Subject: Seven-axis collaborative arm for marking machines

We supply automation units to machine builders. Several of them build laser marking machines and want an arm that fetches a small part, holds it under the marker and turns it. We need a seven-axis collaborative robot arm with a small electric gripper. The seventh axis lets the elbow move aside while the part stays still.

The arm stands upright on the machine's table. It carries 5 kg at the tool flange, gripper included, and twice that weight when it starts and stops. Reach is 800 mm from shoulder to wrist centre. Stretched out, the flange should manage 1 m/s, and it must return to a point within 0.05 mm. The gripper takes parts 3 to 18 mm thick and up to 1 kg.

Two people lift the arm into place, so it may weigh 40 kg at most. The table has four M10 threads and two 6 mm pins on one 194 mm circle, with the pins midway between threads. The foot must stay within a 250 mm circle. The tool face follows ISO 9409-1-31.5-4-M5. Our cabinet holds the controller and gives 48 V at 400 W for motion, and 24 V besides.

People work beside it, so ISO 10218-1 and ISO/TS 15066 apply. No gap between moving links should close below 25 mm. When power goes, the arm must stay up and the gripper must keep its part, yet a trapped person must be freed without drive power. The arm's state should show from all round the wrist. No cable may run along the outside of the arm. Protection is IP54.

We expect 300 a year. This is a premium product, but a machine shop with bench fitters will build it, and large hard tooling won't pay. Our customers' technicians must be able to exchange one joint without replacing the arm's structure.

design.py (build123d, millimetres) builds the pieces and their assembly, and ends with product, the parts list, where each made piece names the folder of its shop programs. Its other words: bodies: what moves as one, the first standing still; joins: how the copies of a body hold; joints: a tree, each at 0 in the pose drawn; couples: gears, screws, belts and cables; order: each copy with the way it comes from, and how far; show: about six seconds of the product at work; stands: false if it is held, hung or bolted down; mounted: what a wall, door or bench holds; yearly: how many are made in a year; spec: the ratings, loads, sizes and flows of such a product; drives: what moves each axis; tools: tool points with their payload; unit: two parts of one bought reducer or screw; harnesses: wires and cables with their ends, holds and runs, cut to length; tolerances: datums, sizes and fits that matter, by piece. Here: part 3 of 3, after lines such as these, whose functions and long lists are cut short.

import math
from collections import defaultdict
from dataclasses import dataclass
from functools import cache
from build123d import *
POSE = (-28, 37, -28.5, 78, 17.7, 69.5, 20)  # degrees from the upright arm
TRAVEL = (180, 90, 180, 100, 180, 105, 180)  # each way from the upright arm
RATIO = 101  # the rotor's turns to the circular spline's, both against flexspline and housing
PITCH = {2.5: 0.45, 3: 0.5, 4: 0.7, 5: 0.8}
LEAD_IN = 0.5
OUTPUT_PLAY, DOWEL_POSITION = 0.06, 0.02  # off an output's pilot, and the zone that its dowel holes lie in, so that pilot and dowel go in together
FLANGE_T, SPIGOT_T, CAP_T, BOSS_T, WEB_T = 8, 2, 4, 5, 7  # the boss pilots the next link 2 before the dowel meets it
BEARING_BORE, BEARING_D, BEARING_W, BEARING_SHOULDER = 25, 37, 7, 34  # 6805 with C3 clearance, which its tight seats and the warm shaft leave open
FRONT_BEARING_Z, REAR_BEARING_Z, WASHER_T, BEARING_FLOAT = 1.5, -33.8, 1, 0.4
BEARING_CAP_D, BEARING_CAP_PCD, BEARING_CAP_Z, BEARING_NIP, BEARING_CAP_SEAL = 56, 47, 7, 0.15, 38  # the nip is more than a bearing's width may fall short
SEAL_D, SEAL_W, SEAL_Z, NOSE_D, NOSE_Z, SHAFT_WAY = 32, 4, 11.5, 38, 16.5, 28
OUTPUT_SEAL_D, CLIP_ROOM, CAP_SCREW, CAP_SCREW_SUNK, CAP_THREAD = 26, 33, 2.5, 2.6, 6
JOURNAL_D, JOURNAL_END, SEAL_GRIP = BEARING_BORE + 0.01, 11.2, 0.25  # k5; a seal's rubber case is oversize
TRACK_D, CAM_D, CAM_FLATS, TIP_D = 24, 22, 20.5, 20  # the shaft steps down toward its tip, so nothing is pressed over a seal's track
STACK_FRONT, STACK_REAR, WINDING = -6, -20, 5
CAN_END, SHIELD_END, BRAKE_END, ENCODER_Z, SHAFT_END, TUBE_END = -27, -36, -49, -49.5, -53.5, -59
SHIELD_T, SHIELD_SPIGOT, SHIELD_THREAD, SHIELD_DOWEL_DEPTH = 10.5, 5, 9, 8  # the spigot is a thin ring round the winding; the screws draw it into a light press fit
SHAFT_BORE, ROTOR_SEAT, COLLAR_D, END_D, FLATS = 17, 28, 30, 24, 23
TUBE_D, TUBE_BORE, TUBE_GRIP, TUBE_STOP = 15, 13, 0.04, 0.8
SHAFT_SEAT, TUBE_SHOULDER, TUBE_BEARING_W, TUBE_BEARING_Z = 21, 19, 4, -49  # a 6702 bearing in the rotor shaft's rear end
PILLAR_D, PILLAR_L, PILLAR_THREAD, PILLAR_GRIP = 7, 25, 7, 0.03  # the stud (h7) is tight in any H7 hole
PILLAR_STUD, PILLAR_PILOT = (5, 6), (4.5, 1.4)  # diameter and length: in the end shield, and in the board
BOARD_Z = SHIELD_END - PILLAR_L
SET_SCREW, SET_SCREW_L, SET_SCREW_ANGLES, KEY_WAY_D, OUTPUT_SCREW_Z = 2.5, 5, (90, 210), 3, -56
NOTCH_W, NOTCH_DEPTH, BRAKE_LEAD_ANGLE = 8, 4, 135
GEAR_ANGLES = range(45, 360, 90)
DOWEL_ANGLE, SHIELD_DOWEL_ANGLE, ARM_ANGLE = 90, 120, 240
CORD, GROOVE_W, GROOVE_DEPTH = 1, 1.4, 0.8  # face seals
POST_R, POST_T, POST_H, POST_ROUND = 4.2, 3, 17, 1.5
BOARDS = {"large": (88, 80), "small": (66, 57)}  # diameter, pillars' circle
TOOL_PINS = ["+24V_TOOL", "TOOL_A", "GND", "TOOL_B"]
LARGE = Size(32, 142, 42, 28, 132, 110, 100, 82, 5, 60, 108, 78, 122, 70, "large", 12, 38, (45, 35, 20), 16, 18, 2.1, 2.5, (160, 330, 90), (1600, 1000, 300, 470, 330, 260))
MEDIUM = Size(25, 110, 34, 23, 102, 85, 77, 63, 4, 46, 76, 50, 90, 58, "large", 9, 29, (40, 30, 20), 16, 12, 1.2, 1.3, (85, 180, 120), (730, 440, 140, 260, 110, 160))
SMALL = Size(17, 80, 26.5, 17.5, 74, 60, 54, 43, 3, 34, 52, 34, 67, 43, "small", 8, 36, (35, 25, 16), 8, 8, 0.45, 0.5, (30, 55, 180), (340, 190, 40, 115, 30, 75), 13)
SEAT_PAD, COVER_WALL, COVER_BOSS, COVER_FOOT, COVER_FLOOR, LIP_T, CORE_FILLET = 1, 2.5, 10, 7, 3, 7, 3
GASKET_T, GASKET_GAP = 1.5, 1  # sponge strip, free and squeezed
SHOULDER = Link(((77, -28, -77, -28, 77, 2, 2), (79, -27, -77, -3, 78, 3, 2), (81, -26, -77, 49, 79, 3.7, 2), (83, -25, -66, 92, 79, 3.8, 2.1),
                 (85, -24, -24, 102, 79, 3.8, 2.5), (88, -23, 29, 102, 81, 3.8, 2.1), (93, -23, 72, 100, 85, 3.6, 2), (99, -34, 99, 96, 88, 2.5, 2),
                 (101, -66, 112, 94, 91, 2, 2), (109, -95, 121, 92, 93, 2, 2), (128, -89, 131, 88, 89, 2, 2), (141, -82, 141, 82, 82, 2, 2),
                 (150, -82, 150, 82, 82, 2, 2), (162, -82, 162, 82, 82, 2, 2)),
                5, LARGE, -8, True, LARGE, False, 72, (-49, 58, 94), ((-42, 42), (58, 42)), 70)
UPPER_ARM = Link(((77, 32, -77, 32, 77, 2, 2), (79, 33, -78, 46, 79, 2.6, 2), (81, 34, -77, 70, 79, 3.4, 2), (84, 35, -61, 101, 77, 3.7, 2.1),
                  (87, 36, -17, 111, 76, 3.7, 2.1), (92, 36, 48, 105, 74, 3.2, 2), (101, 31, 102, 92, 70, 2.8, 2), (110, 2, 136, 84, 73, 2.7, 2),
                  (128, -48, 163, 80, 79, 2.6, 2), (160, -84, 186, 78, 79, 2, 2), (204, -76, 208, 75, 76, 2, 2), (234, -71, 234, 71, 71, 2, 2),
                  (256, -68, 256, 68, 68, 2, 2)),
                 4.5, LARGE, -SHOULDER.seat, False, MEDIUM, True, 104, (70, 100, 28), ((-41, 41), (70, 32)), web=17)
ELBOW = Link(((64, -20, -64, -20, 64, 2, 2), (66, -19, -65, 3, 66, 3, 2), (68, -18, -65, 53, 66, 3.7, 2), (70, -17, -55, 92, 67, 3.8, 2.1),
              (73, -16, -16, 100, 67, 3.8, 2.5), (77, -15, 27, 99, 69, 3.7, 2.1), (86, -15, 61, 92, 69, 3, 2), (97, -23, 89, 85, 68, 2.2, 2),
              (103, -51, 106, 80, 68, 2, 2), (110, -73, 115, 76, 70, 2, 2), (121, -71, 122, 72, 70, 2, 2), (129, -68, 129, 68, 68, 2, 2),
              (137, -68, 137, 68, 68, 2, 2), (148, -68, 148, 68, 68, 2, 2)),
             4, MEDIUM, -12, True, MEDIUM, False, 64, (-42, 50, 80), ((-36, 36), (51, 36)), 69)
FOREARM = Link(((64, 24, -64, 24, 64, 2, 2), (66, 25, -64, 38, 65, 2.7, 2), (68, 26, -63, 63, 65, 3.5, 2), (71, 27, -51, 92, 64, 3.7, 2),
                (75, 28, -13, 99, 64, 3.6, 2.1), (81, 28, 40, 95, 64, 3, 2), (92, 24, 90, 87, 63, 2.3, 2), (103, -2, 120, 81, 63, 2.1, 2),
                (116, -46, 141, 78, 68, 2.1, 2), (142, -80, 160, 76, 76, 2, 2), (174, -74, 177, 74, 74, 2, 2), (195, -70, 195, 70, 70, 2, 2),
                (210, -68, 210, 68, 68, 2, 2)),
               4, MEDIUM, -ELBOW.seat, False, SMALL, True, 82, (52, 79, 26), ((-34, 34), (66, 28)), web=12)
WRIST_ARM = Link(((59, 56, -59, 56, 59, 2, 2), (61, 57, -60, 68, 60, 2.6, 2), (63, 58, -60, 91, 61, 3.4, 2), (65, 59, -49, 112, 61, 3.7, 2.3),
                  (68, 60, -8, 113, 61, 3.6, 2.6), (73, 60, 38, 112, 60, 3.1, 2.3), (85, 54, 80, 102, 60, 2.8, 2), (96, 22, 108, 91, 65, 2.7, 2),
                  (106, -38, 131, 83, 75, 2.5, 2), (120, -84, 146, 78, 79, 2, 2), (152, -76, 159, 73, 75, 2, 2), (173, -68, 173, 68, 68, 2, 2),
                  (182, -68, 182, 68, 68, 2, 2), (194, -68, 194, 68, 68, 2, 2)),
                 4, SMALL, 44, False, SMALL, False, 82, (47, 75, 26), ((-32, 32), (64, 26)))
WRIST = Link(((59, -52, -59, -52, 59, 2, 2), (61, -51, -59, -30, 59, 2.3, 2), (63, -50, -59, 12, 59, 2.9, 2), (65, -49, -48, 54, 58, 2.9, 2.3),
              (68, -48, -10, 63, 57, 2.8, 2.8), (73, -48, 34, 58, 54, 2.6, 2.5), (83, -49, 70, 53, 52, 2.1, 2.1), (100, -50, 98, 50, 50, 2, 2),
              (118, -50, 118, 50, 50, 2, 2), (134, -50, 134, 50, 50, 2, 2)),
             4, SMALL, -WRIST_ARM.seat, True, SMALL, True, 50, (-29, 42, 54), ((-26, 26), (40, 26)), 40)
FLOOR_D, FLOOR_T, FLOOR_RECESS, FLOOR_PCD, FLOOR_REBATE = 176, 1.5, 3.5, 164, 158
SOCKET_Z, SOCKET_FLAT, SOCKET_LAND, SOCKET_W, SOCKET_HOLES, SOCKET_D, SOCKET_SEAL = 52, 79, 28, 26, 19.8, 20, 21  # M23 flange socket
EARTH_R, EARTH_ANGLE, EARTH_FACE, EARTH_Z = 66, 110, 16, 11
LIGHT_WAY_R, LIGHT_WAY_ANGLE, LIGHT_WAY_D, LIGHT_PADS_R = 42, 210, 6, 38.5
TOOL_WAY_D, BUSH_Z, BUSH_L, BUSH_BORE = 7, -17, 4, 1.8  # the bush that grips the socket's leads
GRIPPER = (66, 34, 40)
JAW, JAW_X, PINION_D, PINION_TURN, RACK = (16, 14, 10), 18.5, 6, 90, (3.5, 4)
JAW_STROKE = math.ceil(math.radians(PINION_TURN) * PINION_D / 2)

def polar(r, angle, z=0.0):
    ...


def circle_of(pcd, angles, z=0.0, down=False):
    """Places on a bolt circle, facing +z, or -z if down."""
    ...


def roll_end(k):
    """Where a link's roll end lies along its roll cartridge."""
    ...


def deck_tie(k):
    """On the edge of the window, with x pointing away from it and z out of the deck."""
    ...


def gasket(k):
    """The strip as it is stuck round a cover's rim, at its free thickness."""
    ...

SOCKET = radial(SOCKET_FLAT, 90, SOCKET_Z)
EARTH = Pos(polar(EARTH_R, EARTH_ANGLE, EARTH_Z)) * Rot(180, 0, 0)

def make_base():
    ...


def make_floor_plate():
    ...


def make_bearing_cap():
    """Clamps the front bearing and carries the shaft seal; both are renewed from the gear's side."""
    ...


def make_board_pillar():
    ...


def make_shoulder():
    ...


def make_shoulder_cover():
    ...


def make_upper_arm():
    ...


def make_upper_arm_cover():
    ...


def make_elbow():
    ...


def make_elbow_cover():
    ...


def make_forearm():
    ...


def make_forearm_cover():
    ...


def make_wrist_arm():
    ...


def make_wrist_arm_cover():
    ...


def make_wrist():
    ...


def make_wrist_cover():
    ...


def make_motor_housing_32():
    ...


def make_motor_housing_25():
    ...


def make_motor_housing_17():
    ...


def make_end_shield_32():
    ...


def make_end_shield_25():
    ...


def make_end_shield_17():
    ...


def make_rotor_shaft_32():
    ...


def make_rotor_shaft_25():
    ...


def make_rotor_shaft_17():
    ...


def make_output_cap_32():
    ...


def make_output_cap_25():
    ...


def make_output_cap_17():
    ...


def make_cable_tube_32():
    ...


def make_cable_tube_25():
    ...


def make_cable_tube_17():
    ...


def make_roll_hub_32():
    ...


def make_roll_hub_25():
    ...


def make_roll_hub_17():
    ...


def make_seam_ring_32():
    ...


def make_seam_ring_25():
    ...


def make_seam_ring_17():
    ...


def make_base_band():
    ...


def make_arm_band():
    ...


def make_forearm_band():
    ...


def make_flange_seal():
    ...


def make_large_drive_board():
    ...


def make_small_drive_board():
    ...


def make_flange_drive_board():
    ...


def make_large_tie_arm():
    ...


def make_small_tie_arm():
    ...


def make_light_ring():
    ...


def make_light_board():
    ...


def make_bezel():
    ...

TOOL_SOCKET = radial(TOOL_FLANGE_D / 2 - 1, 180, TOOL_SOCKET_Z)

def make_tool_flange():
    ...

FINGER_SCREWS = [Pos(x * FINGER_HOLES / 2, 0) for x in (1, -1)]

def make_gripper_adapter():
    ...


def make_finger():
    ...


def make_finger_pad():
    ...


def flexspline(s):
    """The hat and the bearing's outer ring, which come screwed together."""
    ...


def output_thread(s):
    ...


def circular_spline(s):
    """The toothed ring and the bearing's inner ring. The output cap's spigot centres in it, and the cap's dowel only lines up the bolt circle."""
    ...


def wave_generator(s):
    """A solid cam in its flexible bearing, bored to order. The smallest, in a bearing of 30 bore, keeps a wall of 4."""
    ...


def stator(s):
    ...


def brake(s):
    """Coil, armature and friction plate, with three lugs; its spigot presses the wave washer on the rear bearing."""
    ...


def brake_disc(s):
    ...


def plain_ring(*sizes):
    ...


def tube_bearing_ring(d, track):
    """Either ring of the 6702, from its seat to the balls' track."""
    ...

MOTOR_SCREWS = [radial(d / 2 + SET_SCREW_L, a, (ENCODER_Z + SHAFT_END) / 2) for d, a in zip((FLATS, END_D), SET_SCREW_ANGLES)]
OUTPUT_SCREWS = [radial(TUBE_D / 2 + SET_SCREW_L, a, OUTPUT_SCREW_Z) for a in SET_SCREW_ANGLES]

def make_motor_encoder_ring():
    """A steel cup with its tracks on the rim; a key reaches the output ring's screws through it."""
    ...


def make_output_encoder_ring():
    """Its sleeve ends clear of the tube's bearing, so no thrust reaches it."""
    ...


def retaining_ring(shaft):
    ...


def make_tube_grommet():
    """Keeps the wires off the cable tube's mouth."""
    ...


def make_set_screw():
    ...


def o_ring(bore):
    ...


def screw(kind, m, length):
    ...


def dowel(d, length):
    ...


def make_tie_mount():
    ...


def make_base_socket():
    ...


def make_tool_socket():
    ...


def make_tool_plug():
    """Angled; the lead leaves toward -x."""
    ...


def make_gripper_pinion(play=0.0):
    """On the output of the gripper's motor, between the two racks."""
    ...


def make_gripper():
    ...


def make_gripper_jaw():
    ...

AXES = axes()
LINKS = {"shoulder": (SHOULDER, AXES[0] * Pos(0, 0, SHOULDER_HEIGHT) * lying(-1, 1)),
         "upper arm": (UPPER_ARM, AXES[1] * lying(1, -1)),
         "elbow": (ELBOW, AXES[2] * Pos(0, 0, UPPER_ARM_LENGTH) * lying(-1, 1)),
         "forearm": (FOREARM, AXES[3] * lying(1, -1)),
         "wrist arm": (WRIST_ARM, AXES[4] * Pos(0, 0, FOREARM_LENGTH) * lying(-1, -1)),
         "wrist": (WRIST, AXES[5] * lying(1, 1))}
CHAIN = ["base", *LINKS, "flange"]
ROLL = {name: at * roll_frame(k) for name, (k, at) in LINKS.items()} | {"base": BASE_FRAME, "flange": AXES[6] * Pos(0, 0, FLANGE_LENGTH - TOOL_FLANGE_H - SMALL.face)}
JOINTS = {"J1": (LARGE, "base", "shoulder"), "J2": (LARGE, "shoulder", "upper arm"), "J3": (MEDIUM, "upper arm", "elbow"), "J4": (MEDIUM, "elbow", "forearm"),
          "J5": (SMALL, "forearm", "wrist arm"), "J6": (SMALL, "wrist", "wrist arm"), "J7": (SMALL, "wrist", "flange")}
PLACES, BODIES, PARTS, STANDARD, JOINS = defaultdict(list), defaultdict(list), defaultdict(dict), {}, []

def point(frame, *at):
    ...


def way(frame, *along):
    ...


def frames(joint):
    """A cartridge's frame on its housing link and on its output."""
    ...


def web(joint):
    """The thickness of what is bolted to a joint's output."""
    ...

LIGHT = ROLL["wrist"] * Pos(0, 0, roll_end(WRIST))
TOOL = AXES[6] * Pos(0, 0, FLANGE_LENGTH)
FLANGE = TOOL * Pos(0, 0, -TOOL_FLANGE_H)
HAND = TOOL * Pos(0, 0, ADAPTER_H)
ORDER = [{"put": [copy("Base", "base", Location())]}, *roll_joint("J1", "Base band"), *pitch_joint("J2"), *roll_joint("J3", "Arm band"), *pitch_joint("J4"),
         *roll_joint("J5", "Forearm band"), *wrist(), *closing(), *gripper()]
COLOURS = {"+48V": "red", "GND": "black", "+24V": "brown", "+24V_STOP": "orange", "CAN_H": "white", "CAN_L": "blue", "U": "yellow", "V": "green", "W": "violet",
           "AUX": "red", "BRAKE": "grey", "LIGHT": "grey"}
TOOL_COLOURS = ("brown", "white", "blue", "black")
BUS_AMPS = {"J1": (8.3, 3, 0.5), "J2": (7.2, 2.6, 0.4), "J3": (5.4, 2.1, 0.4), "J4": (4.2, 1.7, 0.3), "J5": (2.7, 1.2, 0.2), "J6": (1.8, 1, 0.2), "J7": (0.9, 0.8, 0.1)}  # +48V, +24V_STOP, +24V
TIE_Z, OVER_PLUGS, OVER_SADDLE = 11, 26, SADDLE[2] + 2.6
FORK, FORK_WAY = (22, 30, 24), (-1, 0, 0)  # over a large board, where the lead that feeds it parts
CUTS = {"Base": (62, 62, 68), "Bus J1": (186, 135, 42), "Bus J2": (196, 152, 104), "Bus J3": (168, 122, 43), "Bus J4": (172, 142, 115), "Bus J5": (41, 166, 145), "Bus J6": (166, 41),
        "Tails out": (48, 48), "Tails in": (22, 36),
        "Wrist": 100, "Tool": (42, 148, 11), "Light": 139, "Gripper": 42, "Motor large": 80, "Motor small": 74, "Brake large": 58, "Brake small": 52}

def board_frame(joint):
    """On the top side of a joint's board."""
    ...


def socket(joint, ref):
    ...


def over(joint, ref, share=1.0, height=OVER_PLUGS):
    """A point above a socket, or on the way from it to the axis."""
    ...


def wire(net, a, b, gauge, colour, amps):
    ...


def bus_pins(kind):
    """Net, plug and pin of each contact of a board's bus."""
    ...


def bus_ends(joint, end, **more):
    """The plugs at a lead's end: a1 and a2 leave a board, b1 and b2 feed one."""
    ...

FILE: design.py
def bus_wires(first, joint):
    """Joins the like contacts of end a and of a joint's board."""
    kind, (motors, brakes, logic), wires = JOINTS[joint][0].board, BUS_AMPS[joint], []
    for net, gauge, amps in (("+48V", 20, motors), ("GND", 20, motors + brakes + logic), ("+24V_STOP", 20 if kind == "large" else 22, brakes), ("+24V", 24, logic), ("CAN_H", 26, 0.1), ("CAN_L", 26, 0.1)):
        source = "+48V_WRIST" if (net, joint) == ("+48V", "J5") else net
        pairs = list(zip(*([pin for name, pin in pins if name == wanted] for pins, wanted in ((first, source), (bus_pins(kind), net)))))
        wires += [wire(net if source == net else f"{source}>{net}", f"a{i}", f"b{j}", gauge, COLOURS[net], amps / len(pairs)) for i, j in pairs]
    return wires


def post_tie(joint):
    return {"tie": PARTS[joint]["Tie arm"], "at": point(board_frame(joint), *polar(POST_R - 2.2, -ARM_ANGLE, TIE_Z)), "along": way(board_frame(joint), 0, 0, 1)}


def saddle_tie(joint):
    s, out = JOINTS[joint][0], frames(joint)[1]
    return {"tie": PARTS[joint]["Tie mount"], "at": point(out, s.tie_r, 0, s.face + web(joint) + OVER_SADDLE), "along": way(out, 1, 0, 0), "after": PARTS[joint]["Tie mount"]}


def through(joint):
    """Along a joint's cable tube and out of its mouth."""
    s, out = JOINTS[joint][0], frames(joint)[1]
    return [point(out, 0, 0, TUBE_END), point(out, 0, 0, s.face), point(out, 9, 0, s.face + web(joint) + 9)]


def in_link(name, *places):
    return [point(LINKS[name][1], *at) for at in places]


def bus(first, second, after, plug, holds, *runs):
    return {"name": f"Bus {first} to {second}", "after": after, "holds": holds, "runs": list(runs), "wires": bus_wires(bus_pins(JOINTS[first][0].board), second),
            "ends": bus_ends(first, "a") | bus_ends(second, "b", **plug)}


def joint_bus(first, second, before, beyond):
    """From a board through its own joint to the next link's board, past these places before and beyond the tie at that link's window."""
    name, cuts = JOINTS[first][2], CUTS[f"Bus {first}"]
    k, at = LINKS[name]
    edge, link_in, cartridge_in = at * deck_tie(k), f"{name.capitalize()}-1", f"@{second}"
    if k.houses_pitch:  # tied first, and plugged through the window
        tie, plug = {"at": point(edge, -3.4, 0, -k.deck_t / 2), "after": link_in}, {"after": cartridge_in}
    else:  # plugged before the cartridge slides in; the slack is drawn back through the window and tied under the cover
        tie, plug = {"at": point(edge, 0.5, 0, 2.8), "after": cartridge_in}, {}
    holds = {"post": post_tie(first), "saddle": saddle_tie(first), "deck": {"tie": link_in, "along": way(edge, 0, 1, 0)} | tie}
    tails, last = [[end, cut, over(first, ref, 0.5), "post"] for end, ref, cut in zip(("a1", "a2"), ("J2", "J8"), CUTS["Tails out"])], [over(second, "J1"), "b1"]
    if JOINTS[second][0].board == "large":  # the braid ends where the lead forks to its two plugs
        holds["fork"], last = {"at": point(board_frame(second), *FORK), "along": way(board_frame(second), *FORK_WAY)}, ["fork"]
        tails += [["fork", cut, end] for end, cut in zip(("b1", "b2"), CUTS["Tails in"])]
    return bus(first, second, PARTS[first]["Tie arm"], plug, holds, ["post", cuts[0], *through(first), "saddle"],
               {"via": ["saddle", cuts[1], *in_link(name, *before), "deck"], "cover": "braid", "dressed": not k.houses_pitch},
               {"via": ["deck", cuts[2], *in_link(name, *beyond), *last], "cover": "braid"}, *tails)


def slack_loop(k):
    """Laid flat on a link's deck, beside its tie mount."""
    return [(k.pitch.tie_r + x, k.deck + y, z) for x, y, z in ((12, 11, -3), (20, 14, -14), (18, 13, -32), (4, 10, -42), (-12, 9, -40), (-18, 8, -29), (-10, 8, -19), (10, 8, -17))]


def base_harness():
    pins, cuts = [(net, f".{i}") for i, (net, _) in enumerate(bus_pins("large"), 1)], CUTS["Base"]
    contacts = {str(i + 1): point(SOCKET, *(polar(6, 40 * i, -12) if i < 9 else polar(2.3, 120 * i, -12))) for i in range(len(pins) + 1)}
    inward = list(polar(-1, EARTH_ANGLE))
    return {"name": "Base", "after": "Base socket-1", "runs": [["a", cuts[0], "b1"], ["a", cuts[1], "b2"], ["a", cuts[2], list(polar(50, 100, 30)), "earth"]],
            "ends": {"a": {"on": "Base socket-1", "by": "solder", "at": point(SOCKET, 0, 0, -12), "out": way(SOCKET, 0, 0, -1), "pins": contacts}, **bus_ends("J1", "b"),
                     "earth": {"on": "Base-1", "by": "ring M4", "at": point(EARTH, 0, 0, 0), "out": inward, "row": way(EARTH, 0, 0, 1)}},
            "wires": [*bus_wires(pins, "J1"), ["PE", f"a.{len(contacts)}", "earth.1", "AWG16 green-yellow PTFE"]]}


def motor_leads(joint):
    s, at, board = JOINTS[joint][0], frames(joint)[0], board_frame(joint)
    rim = BOARDS[s.board][0] / 2 - 1
    return {"name": f"{joint} motor", "after": PARTS[joint]["Tie arm"],
            "ends": {"a": {"on": PARTS[joint]["Stator"], "by": "lead", "at": point(at, s.lead_r, 0, STACK_REAR - WINDING + 0.5), "out": way(at, 0, 0, -1), "row": way(at, 0, 1, 0), "pitch": 1.5 if s is SMALL else 2.1},
                     "b": socket(joint, "J3") | {"fitted_in_place": True}},
            "runs": [["a", CUTS[f"Motor {s.board}"], point(at, s.notch_r, 0, SHIELD_END), point(board, rim, 0, 0), point(board, rim, 0, 19), "b"]],
            "wires": [[net, f"a.{i}", f"b.{i}", f"AWG{20 if s is SMALL else 16} {COLOURS[net]} PTFE", 3.2 if s is SMALL else 7.2] for i, net in enumerate("UVW", 1)]}


def brake_leads(joint):
    s, at, board = JOINTS[joint][0], frames(joint)[0] * Rot(0, 0, BRAKE_LEAD_ANGLE), board_frame(joint) * Rot(0, 0, -BRAKE_LEAD_ANGLE)
    rim = BOARDS[s.board][0] / 2 - 1.5
    return {"name": f"{joint} brake", "after": PARTS[joint]["Tie arm"],
            "ends": {"a": {"on": PARTS[joint]["Brake"], "by": "lead", "at": point(at, s.brake_d / 2, 0, BRAKE_END + 3), "out": way(at, 1, 0, 0), "row": way(at, 0, 1, 0), "pitch": 1.2},
                     "b": socket(joint, "J4")},
            "runs": [["a", CUTS[f"Brake {s.board}"], point(board, rim, 0, 0), point(board, rim, 0, 12), "b"]],
            "wires": [[net, f"a.{i}", f"b.{i}", f"AWG26 {COLOURS[net]} PTFE", 0.4] for i, net in enumerate(("AUX", "BRAKE"), 1)]}


def light_leads():
    way_in = [point(ROLL["wrist"], *polar(r, LIGHT_WAY_ANGLE, z)) for r, z in ((37, BOARD_Z - 8), (39, CAN_END), (LIGHT_WAY_R, -SMALL.bulkhead), (LIGHT_WAY_R + 0.5, roll_end(WRIST) + 3))]
    return {"name": "Light", "after": PARTS["J7"]["Tie arm"], "ends": {"a": socket("J7", "J5"), "b": {"board": "Light board-1", "ref": "J1", "out": way(LIGHT, 0, 0, -1)}},
            "runs": [["a", CUTS["Light"], *way_in, "b"]],
            "wires": [[net, f"a.{i}", f"b.{i}", f"AWG28 {COLOURS[net]} PTFE", 0.03] for i, net in enumerate(("+24V", "LIGHT"), 1)]}


def tool_harness():
    """The socket's leads are pinned on the flange's bench, once they are through the bush; the plug then passes J7's tube."""
    at, cuts = FLANGE * TOOL_SOCKET, CUTS["Tool"]
    contacts = {str(i + 1): point(at, *polar(1.5, 45 + 90 * i, -6)) for i in range(len(TOOL_PINS))}
    return {"name": "Tool", "after": "@flange",
            "wires": [wire(net, f"a.{i}", f"b.{i}", 26, colour, 0.1 if net.startswith("TOOL") else 0.5) for i, (net, colour) in enumerate(zip(TOOL_PINS, TOOL_COLOURS), 1)],
            "ends": {"a": socket("J7", "J6") | {"fitted_in_place": True},
                     "b": {"on": "Tool socket-1", "by": "lead", "at": point(at, 0, 0, -6), "out": way(at, 0, 0, -1), "pins": contacts}},
            "holds": {"post": post_tie("J7"), "bush": {"by": "Cable bush-1", "at": point(at, 0, 0, BUSH_Z), "along": way(at, 0, 0, 1)}},
            "runs": [["a", cuts[0], over("J7", "J6", 0.5, 22), "post", cuts[1], *through("J7")[:2], "bush", cuts[2], "b"]]}

def gripper_lead():
    plug = FLANGE * TOOL_SOCKET
    return {"name": "Gripper", "runs": [["a", CUTS["Gripper"], "b"]],
            "ends": {"a": {"on": "Tool socket-1", "drawn": "Tool plug-1", "by": "M8 4", "at": point(plug, -13, 0, 16), "out": way(plug, -1, 0, 0)},
                     "b": {"on": "Gripper-1", "by": "lead", "at": point(HAND, -GRIPPER[0] / 2, 0, 22), "out": way(HAND, -1, 0, 0)}},
            "cables": [{"kind": "4x0.14 cable", "d": 3.4, "from": "a", "to": "b",
                        "cores": [[net, str(i), str(i), colour, 0.1 if net.startswith("TOOL") else 0.5] for i, (net, colour) in enumerate(zip(TOOL_PINS, TOOL_COLOURS), 1)]}]}


def wrist_bus():
    """J6 lies the other way round, so this one passes through two joints."""
    cuts, more = CUTS["Bus J5"], CUTS["Bus J6"]
    return bus("J5", "J6", PARTS["J5"]["Tie arm"], {"after": PARTS["J6"]["Tie mount"]},
               {"post": post_tie("J5"), "saddle": saddle_tie("J5"), "saddle 6": saddle_tie("J6"), "post 6": post_tie("J6") | {"after": PARTS["J6"]["Tie mount"]}},
               ["a1", cuts[0], over("J5", "J2", 0.5, 24), "post", cuts[1], *through("J5"), "saddle"],
               {"via": ["saddle", cuts[2], *in_link("wrist arm", (140, 60, 0), (90, 75, 0), (66, 80, 0)), "saddle 6"], "cover": "braid"},
               ["saddle 6", more[0], *through("J6")[::-1], "post 6", more[1], over("J6", "J1", 0.5), "b1"])


HARNESSES = [base_harness(), joint_bus("J1", "J2", [(120, 56, 0), (90, 50, -4), (60, 56, -12)], [(22, 80, -36)]),
             joint_bus("J2", "J3", slack_loop(UPPER_ARM), [(86, 62, -10), (112, 36, -22)]),
             joint_bus("J3", "J4", [(105, 44, 0), (80, 48, -6), (56, 55, -12)], [(18, 77, -31)]),
             joint_bus("J4", "J5", slack_loop(FOREARM), [(69, 58, -8), (94, 38, -20)]), wrist_bus(),
             bus("J6", "J7", PARTS["J7"]["Tie arm"], {}, {}, ["a1", CUTS["Wrist"], "b1"]), tool_harness(), light_leads(), gripper_lead(), *map(motor_leads, JOINTS), *map(brake_leads, JOINTS)]

# ================================================================ the list of pieces
WHITE = "#f1efe8 paint"


def made(material, finish, *names):
    return {name: {"folder": name.lower().replace(" ", "_"), "material": material, "finish": finish} for name in names}


def bought(name, finish, material, grams, *threads):
    return {"bought": name, "finish": finish, "material": material, "grams": grams} | ({"threads": list(threads)} if threads else {})


def thread(male, d, pitch, at, z0, z1):
    return {"male": male, "d": d, "pitch": pitch, "from": point(at, 0, 0, z0), "to": point(at, 0, 0, z1)}


def joint_pieces(s):
    n, (flex, spline, cam, wound, magnets, coil) = s.gear, s.grams
    gear = f"strain wave reducer size {n}, 100:1, hat type with sealed cross roller bearing"
    motor, holding = f"frameless servo motor {s.motor_d} x 14, 48 V, {s.motor_nm} N m", f"spring-applied brake 24 V, {s.brake_nm} N m"
    tapped_holes = [thread(False, s.thread, PITCH[s.thread], at, 0, -output_thread(s)) for at in circle_of(s.out_pcd, s.out_angles, s.top)]
    tapped_holes += [thread(False, CAP_SCREW, PITCH[CAP_SCREW], at, 0, -CAP_THREAD) for at in circle_of(s.cap_pcd, GEAR_ANGLES, s.top)]
    return (made("aluminium 6061-T6", "aluminium", f"Motor housing {n}", f"End shield {n}", f"Output cap {n}") | made("stainless steel 304", "stainless steel", f"Cable tube {n}")
            | made("aluminium 7075-T6", "aluminium", f"Roll hub {n}") | made("alloy steel 42CrMo4", "steel", f"Rotor shaft {n}") | made("rubber NBR", "black rubber", f"Seam ring {n}")
            | {f"Flexspline {n}": bought(gear, "steel", "steel", flex), f"Circular spline {n}": bought(gear, "steel", "steel", spline, *tapped_holes),
               f"Wave generator {n}": bought(gear, "steel", "steel", cam), f"Stator {n}": bought(motor, "copper", "steel", wound), f"Rotor {n}": bought(motor, "steel", "steel", magnets),
               f"Brake {n}": bought(holding, "blackened steel", "steel", coil), f"Brake disc {n}": bought(holding, "steel", "steel", coil // 12),
               f"Case seal {n}": {"bought": f"ORING {s.case_seal}x{CORD}"}, f"Cap seal {n}": {"bought": f"ORING {s.cap_seal}x{CORD}"}})


def output_tolerances(s, side):
    """For a piece that lies on one side of a joint's output face: its pilot's size, and its dowel hole's place from that face and the pilot."""
    pilot = [(s.pilot_d - OUTPUT_PLAY * (side < 0)) / 2, 0, s.face + BOSS_T / 2]
    hole = point(Rot(0, 0, DOWEL_ANGLE), s.out_pcd / 2, 0, s.face + side * CAP_T / 2)
    return {"general": "ISO 2768-mK", "datums": [[-(s.pilot_d + s.out_pcd) / 4, 0, s.face], pilot],
            "features": [{"at": pilot, "size": "H7" if side > 0 else "h7"}, {"at": hole, "size": "H7", "position": DOWEL_POSITION}]}


def fit_tolerances(d, z, band):
    """For a turned piece with one close diameter."""
    return {"features": [{"at": [-d / 2, 0, z], "size": band}]}


HERE = Location()
TOLERANCES = {f"{piece} {s.gear}": output_tolerances(s, side) for piece, side in (("Output cap", -1), ("Roll hub", 1)) for s in (LARGE, MEDIUM, SMALL)}
TOLERANCES |= {f"{piece} {s.gear}": fit_tolerances(d, CAN_END + SHIELD_SPIGOT / 2, band)
               for s in (LARGE, MEDIUM, SMALL) for piece, d, band in (("Motor housing", s.shield_seat, "H7"), ("End shield", s.shield_spigot_d, "h7"))}
TOLERANCES["Board pillar"] = fit_tolerances(PILLAR_STUD[0] + PILLAR_GRIP, -PILLAR_STUD[1] / 2, "h7")
PIECES = (made("aluminium A356", WHITE, "Base", *(name.capitalize() for name in LINKS)) | made("PA12", WHITE, *(f"{name.capitalize()} cover" for name in LINKS))
          | made("aluminium 6061-T6", "aluminium", "Bearing cap", "Large tie arm", "Small tie arm") | made("stainless steel 303", "stainless steel", "Board pillar")
          | made("rubber NBR", "black rubber", "Base band", "Arm band", "Flange seal", "Finger pad") | made("rubber NBR", "#d8d5cc rubber", "Forearm band")
          | made("FR4", "green", "Large drive board", "Small drive board", "Flange drive board", "Light board") | made("stainless steel 304", "stainless steel", "Floor plate")
          | made("acrylic", "#35f0b0 plastic", "Light ring") | made("aluminium 6061-T6", "aluminium", "Bezel", "Gripper adapter", "Finger")
          | made("aluminium 7075-T6", "aluminium", "Tool flange") | joint_pieces(LARGE) | joint_pieces(MEDIUM) | joint_pieces(SMALL) | STANDARD
          | {f"{name.capitalize()} gasket": bought("self-adhesive EPDM sponge strip 2.5 x 1.5, cut to length", "#d8d5cc rubber", "foam", 0.5) for name in (*LINKS, "floor")}
          | {"Bearing inner ring": bought(ROTOR_BEARING := "shielded ball bearing 6805-2Z/C3, 25 x 37 x 7", "steel", "steel", 8),
             "Bearing outer ring": bought(ROTOR_BEARING, "steel", "steel", 14), "Earth washer": bought("DIN6798 A4.3 serrated lock washer", "steel", "steel", 0.2),
             "Wave washer": bought("bearing preload wave washer 31 x 36.4, free height 2, 60 N as fitted", "steel", "spring steel", 1),
             "Shaft seal": bought("radial shaft seal 24 x 32 x 4", "black rubber", "rubber NBR", 3), "Output seal": bought("radial shaft seal 20 x 26 x 4", "black rubber", "rubber NBR", 2),
             "Tube bearing inner ring": bought(TUBE_BEARING := "sealed thin-section ball bearing 6702, 15 x 21 x 4", "steel", "steel", 1.5),
             "Tube bearing outer ring": bought(TUBE_BEARING, "steel", "steel", 2),
             "Retaining ring": bought("DIN 471 circlip for a shaft, 22 x 1.2", "steel", "spring steel", 1.5) | {"flexible": True},
             "Bearing retaining ring": bought("DIN 471 circlip for a shaft, 25 x 1.2", "steel", "spring steel", 2) | {"flexible": True},
             "Bearing cap seal": {"bought": f"ORING {BEARING_CAP_SEAL}x{CORD}"},
             "Tube grommet": bought("cable grommet 11 x 13 x 8", "black rubber", "TPU", 0.5), "Socket seal": {"bought": f"ORING {SOCKET_SEAL}x{CORD}"},
             "Motor encoder ring": bought("absolute nonius encoder ring 30 x 44, 32/31 pole pairs of 2 mm poles, on a steel hub, bore 24", "blackened steel", "steel", 33,
                                          *(thread(False, SET_SCREW, PITCH[SET_SCREW], at, 0.5, 0.5 - SET_SCREW_L) for at in MOTOR_SCREWS)),
             "Output encoder ring": bought("absolute nonius encoder ring 15 x 29, 32/31 pole pairs of 1.28 mm poles, on a steel hub", "blackened steel", "steel", 22,
                                           *(thread(False, SET_SCREW, PITCH[SET_SCREW], at, 2, -SET_SCREW_L) for at in OUTPUT_SCREWS)),
             "Cable bush": bought("rubber cable bush 1.8 x 7 x 4", "black rubber", "rubber NBR", 0.2),
             "Tie mount": bought("screw-on cable tie mount", "white plastic", "PA6", 0.5),
             "Base socket": bought("M23 flange socket, 12 pins, 8 A a pin", "chrome", "brass", 45),
             "Tool socket": bought("M8 panel socket, 4 pins", "chrome", "brass", 5, thread(True, 8, 1, HERE, 0, -6), thread(False, 8, 1, HERE, 7, 2)),
             "Tool plug": bought("M8 angled plug, 4 pins", "black plastic", "PA6", 4, thread(True, 8, 1, HERE, 7, 2.5)),
             "Gripper": bought(GRIPPER_NAME := "parallel gripper with servo motor, power-off brake, rack and pinion, 24 V 12 W, 140 N", "aluminium", "aluminium", 300),
             "Gripper pinion": bought(GRIPPER_NAME, "steel", "steel", 14),
             "Gripper jaw": bought(GRIPPER_NAME, "steel", "steel", 18, *(thread(False, 3, 0.5, at, JAW[2] - 7, JAW[2] - 15) for at in FINGER_SCREWS))})

if __name__ == "__main__":
    assembly = Compound(children=[
        *[at * make_base() for at in PLACES["Base"]],  # Base
        *[at * make_floor_plate() for at in PLACES["Floor plate"]],  # Floor plate
        *[at * make_shoulder() for at in PLACES["Shoulder"]],  # Shoulder
        *[at * make_shoulder_cover() for at in PLACES["Shoulder cover"]],  # Shoulder cover
        *[at * make_upper_arm() for at in PLACES["Upper arm"]],  # Upper arm
        *[at * make_upper_arm_cover() for at in PLACES["Upper arm cover"]],  # Upper arm cover
        *[at * make_elbow() for at in PLACES["Elbow"]],  # Elbow
        *[at * make_elbow_cover() for at in PLACES["Elbow cover"]],  # Elbow cover
        *[at * make_forearm() for at in PLACES["Forearm"]],  # Forearm
        *[at * make_forearm_cover() for at in PLACES["Forearm cover"]],  # Forearm cover
        *[at * make_wrist_arm() for at in PLACES["Wrist arm"]],  # Wrist arm
        *[at * make_wrist_arm_cover() for at in PLACES["Wrist arm cover"]],  # Wrist arm cover
        *[at * make_wrist() for at in PLACES["Wrist"]],  # Wrist
        *[at * make_wrist_cover() for at in PLACES["Wrist cover"]],  # Wrist cover
        *[at * make_motor_housing_32() for at in PLACES["Motor housing 32"]],  # Motor housing 32
        *[at * make_motor_housing_25() for at in PLACES["Motor housing 25"]],  # Motor housing 25
        *[at * make_motor_housing_17() for at in PLACES["Motor housing 17"]],  # Motor housing 17
        *[at * make_end_shield_32() for at in PLACES["End shield 32"]],  # End shield 32
        *[at * make_end_shield_25() for at in PLACES["End shield 25"]],  # End shield 25
        *[at * make_end_shield_17() for at in PLACES["End shield 17"]],  # End shield 17
        *[at * make_rotor_shaft_32() for at in PLACES["Rotor shaft 32"]],  # Rotor shaft 32
        *[at * make_rotor_shaft_25() for at in PLACES["Rotor shaft 25"]],  # Rotor shaft 25
        *[at * make_rotor_shaft_17() for at in PLACES["Rotor shaft 17"]],  # Rotor shaft 17
        *[at * make_output_cap_32() for at in PLACES["Output cap 32"]],  # Output cap 32
        *[at * make_output_cap_25() for at in PLACES["Output cap 25"]],  # Output cap 25
        *[at * make_output_cap_17() for at in PLACES["Output cap 17"]],  # Output cap 17
        *[at * make_cable_tube_32() for at in PLACES["Cable tube 32"]],  # Cable tube 32
        *[at * make_cable_tube_25() for at in PLACES["Cable tube 25"]],  # Cable tube 25
        *[at * make_cable_tube_17() for at in PLACES["Cable tube 17"]],  # Cable tube 17
        *[at * make_roll_hub_32() for at in PLACES["Roll hub 32"]],  # Roll hub 32
        *[at * make_roll_hub_25() for at in PLACES["Roll hub 25"]],  # Roll hub 25
        *[at * make_roll_hub_17() for at in PLACES["Roll hub 17"]],  # Roll hub 17
        *[at * make_seam_ring_32() for at in PLACES["Seam ring 32"]],  # Seam ring 32
        *[at * make_seam_ring_25() for at in PLACES["Seam ring 25"]],  # Seam ring 25
        *[at * make_seam_ring_17() for at in PLACES["Seam ring 17"]],  # Seam ring 17
        *[at * make_base_band() for at in PLACES["Base band"]],  # Base band
        *[at * make_arm_band() for at in PLACES["Arm band"]],  # Arm band
        *[at * make_forearm_band() for at in PLACES["Forearm band"]],  # Forearm band
        *[at * make_large_drive_board() for at in PLACES["Large drive board"]],  # Large drive board
        *[at * make_small_drive_board() for at in PLACES["Small drive board"]],  # Small drive board
        *[at * make_flange_drive_board() for at in PLACES["Flange drive board"]],  # Flange drive board
        *[at * make_bearing_cap() for at in PLACES["Bearing cap"]],  # Bearing cap
        *[at * make_board_pillar() for at in PLACES["Board pillar"]],  # Board pillar
        *[at * make_large_tie_arm() for at in PLACES["Large tie arm"]],  # Large tie arm
        *[at * make_small_tie_arm() for at in PLACES["Small tie arm"]],  # Small tie arm
        *[at * make_light_ring() for at in PLACES["Light ring"]],  # Light ring
        *[at * make_light_board() for at in PLACES["Light board"]],  # Light board
        *[at * make_bezel() for at in PLACES["Bezel"]],  # Bezel
        *[at * make_tool_flange() for at in PLACES["Tool flange"]],  # Tool flange
        *[at * make_gripper_adapter() for at in PLACES["Gripper adapter"]],  # Gripper adapter
        *[at * make_finger() for at in PLACES["Finger"]],  # Finger
        *[at * make_finger_pad() for at in PLACES["Finger pad"]],  # Finger pad
        *[at * make_flange_seal() for at in PLACES["Flange seal"]],  # Flange seal
        *[at * gasket(SHOULDER) for at in PLACES["Shoulder gasket"]],  # Shoulder gasket
        *[at * gasket(UPPER_ARM) for at in PLACES["Upper arm gasket"]],  # Upper arm gasket
        *[at * gasket(ELBOW) for at in PLACES["Elbow gasket"]],  # Elbow gasket
        *[at * gasket(FOREARM) for at in PLACES["Forearm gasket"]],  # Forearm gasket
        *[at * gasket(WRIST_ARM) for at in PLACES["Wrist arm gasket"]],  # Wrist arm gasket
        *[at * gasket(WRIST) for at in PLACES["Wrist gasket"]],  # Wrist gasket
        *[at * plain_ring(FLOOR_REBATE - 1 - 2 * COVER_WALL, FLOOR_REBATE - 1, 0, GASKET_T) for at in PLACES["Floor gasket"]],  # Floor gasket
        *[at * o_ring(SOCKET_SEAL) for at in PLACES["Socket seal"]],  # Socket seal
        *[at * make_tie_mount() for at in PLACES["Tie mount"]],  # Tie mount
        *[at * make_base_socket() for at in PLACES["Base socket"]],  # Base socket
        *[at * make_tool_socket() for at in PLACES["Tool socket"]],  # Tool socket
        *[at * plain_ring(BUSH_BORE, TOOL_WAY_D + 0.3, -BUSH_L / 2, BUSH_L / 2, 0.3) for at in PLACES["Cable bush"]],  # Cable bush
        *[at * make_tool_plug() for at in PLACES["Tool plug"]],  # Tool plug
        *[at * make_gripper() for at in PLACES["Gripper"]],  # Gripper
        *[at * make_gripper_pinion() for at in PLACES["Gripper pinion"]],  # Gripper pinion
        *[at * make_gripper_jaw() for at in PLACES["Gripper jaw"]],  # Gripper jaw
        *[at * flexspline(LARGE) for at in PLACES["Flexspline 32"]],  # Flexspline 32
        *[at * circular_spline(LARGE) for at in PLACES["Circular spline 32"]],  # Circular spline 32
        *[at * wave_generator(LARGE) for at in PLACES["Wave generator 32"]],  # Wave generator 32
        *[at * stator(LARGE) for at in PLACES["Stator 32"]],  # Stator 32
        *[at * brake(LARGE) for at in PLACES["Brake 32"]],  # Brake 32
        *[at * brake_disc(LARGE) for at in PLACES["Brake disc 32"]],  # Brake disc 32
        *[at * plain_ring(ROTOR_SEAT, LARGE.rotor_d, STACK_REAR, STACK_FRONT, LEAD_IN) for at in PLACES["Rotor 32"]],  # Rotor 32
        *[at * o_ring(LARGE.case_seal) for at in PLACES["Case seal 32"]],  # Case seal 32
        *[at * o_ring(LARGE.cap_seal) for at in PLACES["Cap seal 32"]],  # Cap seal 32
        *[at * flexspline(MEDIUM) for at in PLACES["Flexspline 25"]],  # Flexspline 25
        *[at * circular_spline(MEDIUM) for at in PLACES["Circular spline 25"]],  # Circular spline 25
        *[at * wave_generator(MEDIUM) for at in PLACES["Wave generator 25"]],  # Wave generator 25
        *[at * stator(MEDIUM) for at in PLACES["Stator 25"]],  # Stator 25
        *[at * brake(MEDIUM) for at in PLACES["Brake 25"]],  # Brake 25
        *[at * brake_disc(MEDIUM) for at in PLACES["Brake disc 25"]],  # Brake disc 25
        *[at * plain_ring(ROTOR_SEAT, MEDIUM.rotor_d, STACK_REAR, STACK_FRONT, LEAD_IN) for at in PLACES["Rotor 25"]],  # Rotor 25
        *[at * o_ring(MEDIUM.case_seal) for at in PLACES["Case seal 25"]],  # Case seal 25
        *[at * o_ring(MEDIUM.cap_seal) for at in PLACES["Cap seal 25"]],  # Cap seal 25
        *[at * flexspline(SMALL) for at in PLACES["Flexspline 17"]],  # Flexspline 17
        *[at * circular_spline(SMALL) for at in PLACES["Circular spline 17"]],  # Circular spline 17
        *[at * wave_generator(SMALL) for at in PLACES["Wave generator 17"]],  # Wave generator 17
        *[at * stator(SMALL) for at in PLACES["Stator 17"]],  # Stator 17
        *[at * brake(SMALL) for at in PLACES["Brake 17"]],  # Brake 17
        *[at * brake_disc(SMALL) for at in PLACES["Brake disc 17"]],  # Brake disc 17
        *[at * plain_ring(ROTOR_SEAT, SMALL.rotor_d, STACK_REAR, STACK_FRONT, LEAD_IN) for at in PLACES["Rotor 17"]],  # Rotor 17
        *[at * o_ring(SMALL.case_seal) for at in PLACES["Case seal 17"]],  # Case seal 17
        *[at * o_ring(SMALL.cap_seal) for at in PLACES["Cap seal 17"]],  # Cap seal 17
        *[at * plain_ring(BEARING_BORE, 28.8, 0, BEARING_W, 0.3) for at in PLACES["Bearing inner ring"]],  # Bearing inner ring
        *[at * plain_ring(29.3, BEARING_D, 0, BEARING_W, 0.3) for at in PLACES["Bearing outer ring"]],  # Bearing outer ring
        *[at * plain_ring(31, 36.4, 0, WASHER_T) for at in PLACES["Wave washer"]],  # Wave washer
        *[at * plain_ring(TRACK_D, SEAL_D + SEAL_GRIP, 0, SEAL_W, LEAD_IN) for at in PLACES["Shaft seal"]],  # Shaft seal
        *[at * plain_ring(TIP_D, OUTPUT_SEAL_D + SEAL_GRIP, 0, SEAL_W, LEAD_IN) for at in PLACES["Output seal"]],  # Output seal
        *[at * o_ring(BEARING_CAP_SEAL) for at in PLACES["Bearing cap seal"]],  # Bearing cap seal
        *[at * tube_bearing_ring(TUBE_D, 18) for at in PLACES["Tube bearing inner ring"]],  # Tube bearing inner ring
        *[at * tube_bearing_ring(SHAFT_SEAT, 18.1) for at in PLACES["Tube bearing outer ring"]],  # Tube bearing outer ring
        *[at * make_tube_grommet() for at in PLACES["Tube grommet"]],  # Tube grommet
        *[at * retaining_ring(CAM_D) for at in PLACES["Retaining ring"]],  # Retaining ring
        *[at * retaining_ring(BEARING_BORE) for at in PLACES["Bearing retaining ring"]],  # Bearing retaining ring
        *[at * make_motor_encoder_ring() for at in PLACES["Motor encoder ring"]],  # Motor encoder ring
        *[at * make_output_encoder_ring() for at in PLACES["Output encoder ring"]],  # Output encoder ring
        *[at * plain_ring(4.3, 8, 0, 0.8) for at in PLACES["Earth washer"]],  # Earth washer
        *[at * screw("ISO4762", 2.5, 6) for at in PLACES["Cap screw M2.5x6"]],  # Cap screw M2.5x6
        *[at * screw("ISO4762", 3, 8) for at in PLACES["Cap screw M3x8"]],  # Cap screw M3x8
        *[at * screw("ISO4762", 3, 16) for at in PLACES["Cap screw M3x16"]],  # Cap screw M3x16
        *[at * screw("ISO4762", 3, 20) for at in PLACES["Cap screw M3x20"]],  # Cap screw M3x20
        *[at * screw("ISO4762", 3, 25) for at in PLACES["Cap screw M3x25"]],  # Cap screw M3x25
        *[at * screw("ISO4762", 3, 35) for at in PLACES["Cap screw M3x35"]],  # Cap screw M3x35
        *[at * screw("ISO4762", 3, 40) for at in PLACES["Cap screw M3x40"]],  # Cap screw M3x40
        *[at * screw("ISO4762", 4, 12) for at in PLACES["Cap screw M4x12"]],  # Cap screw M4x12
        *[at * screw("ISO4762", 4, 20) for at in PLACES["Cap screw M4x20"]],  # Cap screw M4x20
        *[at * screw("ISO4762", 4, 25) for at in PLACES["Cap screw M4x25"]],  # Cap screw M4x25
        *[at * screw("ISO4762", 4, 30) for at in PLACES["Cap screw M4x30"]],  # Cap screw M4x30
        *[at * screw("ISO4762", 4, 40) for at in PLACES["Cap screw M4x40"]],  # Cap screw M4x40
        *[at * screw("ISO4762", 5, 12) for at in PLACES["Cap screw M5x12"]],  # Cap screw M5x12
        *[at * screw("ISO4762", 5, 20) for at in PLACES["Cap screw M5x20"]],  # Cap screw M5x20
        *[at * screw("ISO4762", 5, 30) for at in PLACES["Cap screw M5x30"]],  # Cap screw M5x30
        *[at * screw("ISO4762", 5, 35) for at in PLACES["Cap screw M5x35"]],  # Cap screw M5x35
        *[at * screw("ISO4762", 5, 45) for at in PLACES["Cap screw M5x45"]],  # Cap screw M5x45
        *[at * screw("ISO7380", 3, 6) for at in PLACES["Button screw M3x6"]],  # Button screw M3x6
        *[at * screw("ISO7380", 3, 8) for at in PLACES["Button screw M3x8"]],  # Button screw M3x8
        *[at * screw("ISO7380", 4, 6) for at in PLACES["Button screw M4x6"]],  # Button screw M4x6
        *[at * screw("ISO7380", 4, 8) for at in PLACES["Button screw M4x8"]],  # Button screw M4x8
        *[at * screw("ISO10642", 3, 8) for at in PLACES["Countersunk screw M3x8"]],  # Countersunk screw M3x8
        *[at * screw("ISO10642", 4, 12) for at in PLACES["Countersunk screw M4x12"]],  # Countersunk screw M4x12
        *[at * make_set_screw() for at in PLACES["Set screw M2.5x5"]],  # Set screw M2.5x5
        *[at * dowel(3, 12) for at in PLACES["Dowel 3x12"]],  # Dowel 3x12
        *[at * dowel(6, 12) for at in PLACES["Dowel 6x12"]],  # Dowel 6x12
        *[at * dowel(5, 14) for at in PLACES["Dowel 5x14"]],  # Dowel 5x14
    ])

product = {
    "name": "Seven-axis collaborative robot arm",
    "yearly": 300,
    "pieces": PIECES,
    "bodies": dict(BODIES),
    "joins": JOINS,
    "joints": [*({"name": name, "type": "hinge", "on": CHAIN[i], "moves": CHAIN[i + 1], "at": point(frames(name)[0], 0, 0, JOINTS[name][0].ring_top),
                  "axis": way(AXES[i], 0, i % 2, 1 - i % 2), "range": [-TRAVEL[i] - POSE[i], TRAVEL[i] - POSE[i]]} for i, name in enumerate(JOINTS)),
               *({"name": f"{name} rotor", "type": "hinge", "on": host, "moves": f"{name} rotor", "at": point(frames(name)[0], 0, 0, 0), "axis": way(frames(name)[0], 0, 0, 1)}
                 for name, (_, host, _) in JOINTS.items()),
               {"name": "grip", "type": "hinge", "on": "flange", "moves": "pinion", "at": point(HAND, 0, 0, GRIPPER[2] / 2), "axis": way(HAND, 0, 0, -1), "range": [-PINION_TURN, PINION_TURN]},
               *({"name": name, "type": "slide", "on": "flange", "moves": name, "at": point(HAND, side * JAW_X, 0, GRIPPER[2]), "axis": way(HAND, side, 0, 0), "range": [-JAW_STROKE, JAW_STROKE]}
                 for name, side in (("right jaw", 1), ("left jaw", -1)))],
    "couples": [*({"follows": f"{name} rotor", "drive": name, "ratio": -RATIO if name in ("J2", "J4") else RATIO, "between": [PARTS[name]["Wave generator"], PARTS[name]["Flexspline" if name == "J6" else "Circular spline"]], "unit": True}
                  for name in JOINTS),
                *({"follows": name, "drive": "grip", "ratio": math.radians(PINION_D / 2), "between": [f"Gripper jaw-{i}", "Gripper pinion-1"], "unit": True}
                  for i, name in enumerate(("right jaw", "left jaw"), 1))],
    "drives": [*({"joint": name, "by": [PARTS[name]["Stator"], PARTS[name]["Rotor"]], "rated": s.rating[0], "peak": s.rating[1], "speed": s.rating[2], "brake": True} for name, (s, _, _) in JOINTS.items()),
               {"joint": "grip", "by": ["Gripper-1", "Gripper pinion-1"], "rated": 0.3, "peak": 0.42, "speed": 760, "brake": True}],
    "tools": [{"on": "Tool flange-1", "at": point(TOOL, 0, 0, 0), "payload_kg": 5}],
    "tolerances": TOLERANCES,
    "harnesses": HARNESSES,
    "order": ORDER,
    "show": [{"move": {"J1": -35, "J2": 8, "J3": 28.5, "J4": 12, "J5": -17.7, "J6": -24.5, "J7": -60, "grip": PINION_TURN}, "seconds": 1.4},
             {"move": {"J2": 18, "J4": 10, "J6": -32.5}, "seconds": 0.6},
             {"move": {"grip": -55}, "seconds": 0.4},
             {"move": {"J1": 45, "J2": -12, "J3": -20, "J4": 8, "J5": 40, "J6": -20, "J7": -60}, "seconds": 1.6},
             {"move": {"J7": 130}, "light": True, "seconds": 1.7},
             {"move": {"J1": 0, "J2": 0, "J3": 0, "J4": 0, "J5": 0, "J6": 0, "J7": 0, "grip": 0}, "seconds": 1.2}],
    "stands": False,
    "mounted": ["Base-1"],
    "spec": {"grams": 33800 + 500, "volts": 48, "watts": 400, "mates": [["Tool flange-1", "PCD 31.5"]],  # the arm's mass, and an estimate for the gripper
             "loads": [{"on": "Tool flange-1", "newtons": 100, "way": [0, 0, -1], "at": point(TOOL, 0, 0, 0)}]},  # the payload at twice its weight
}
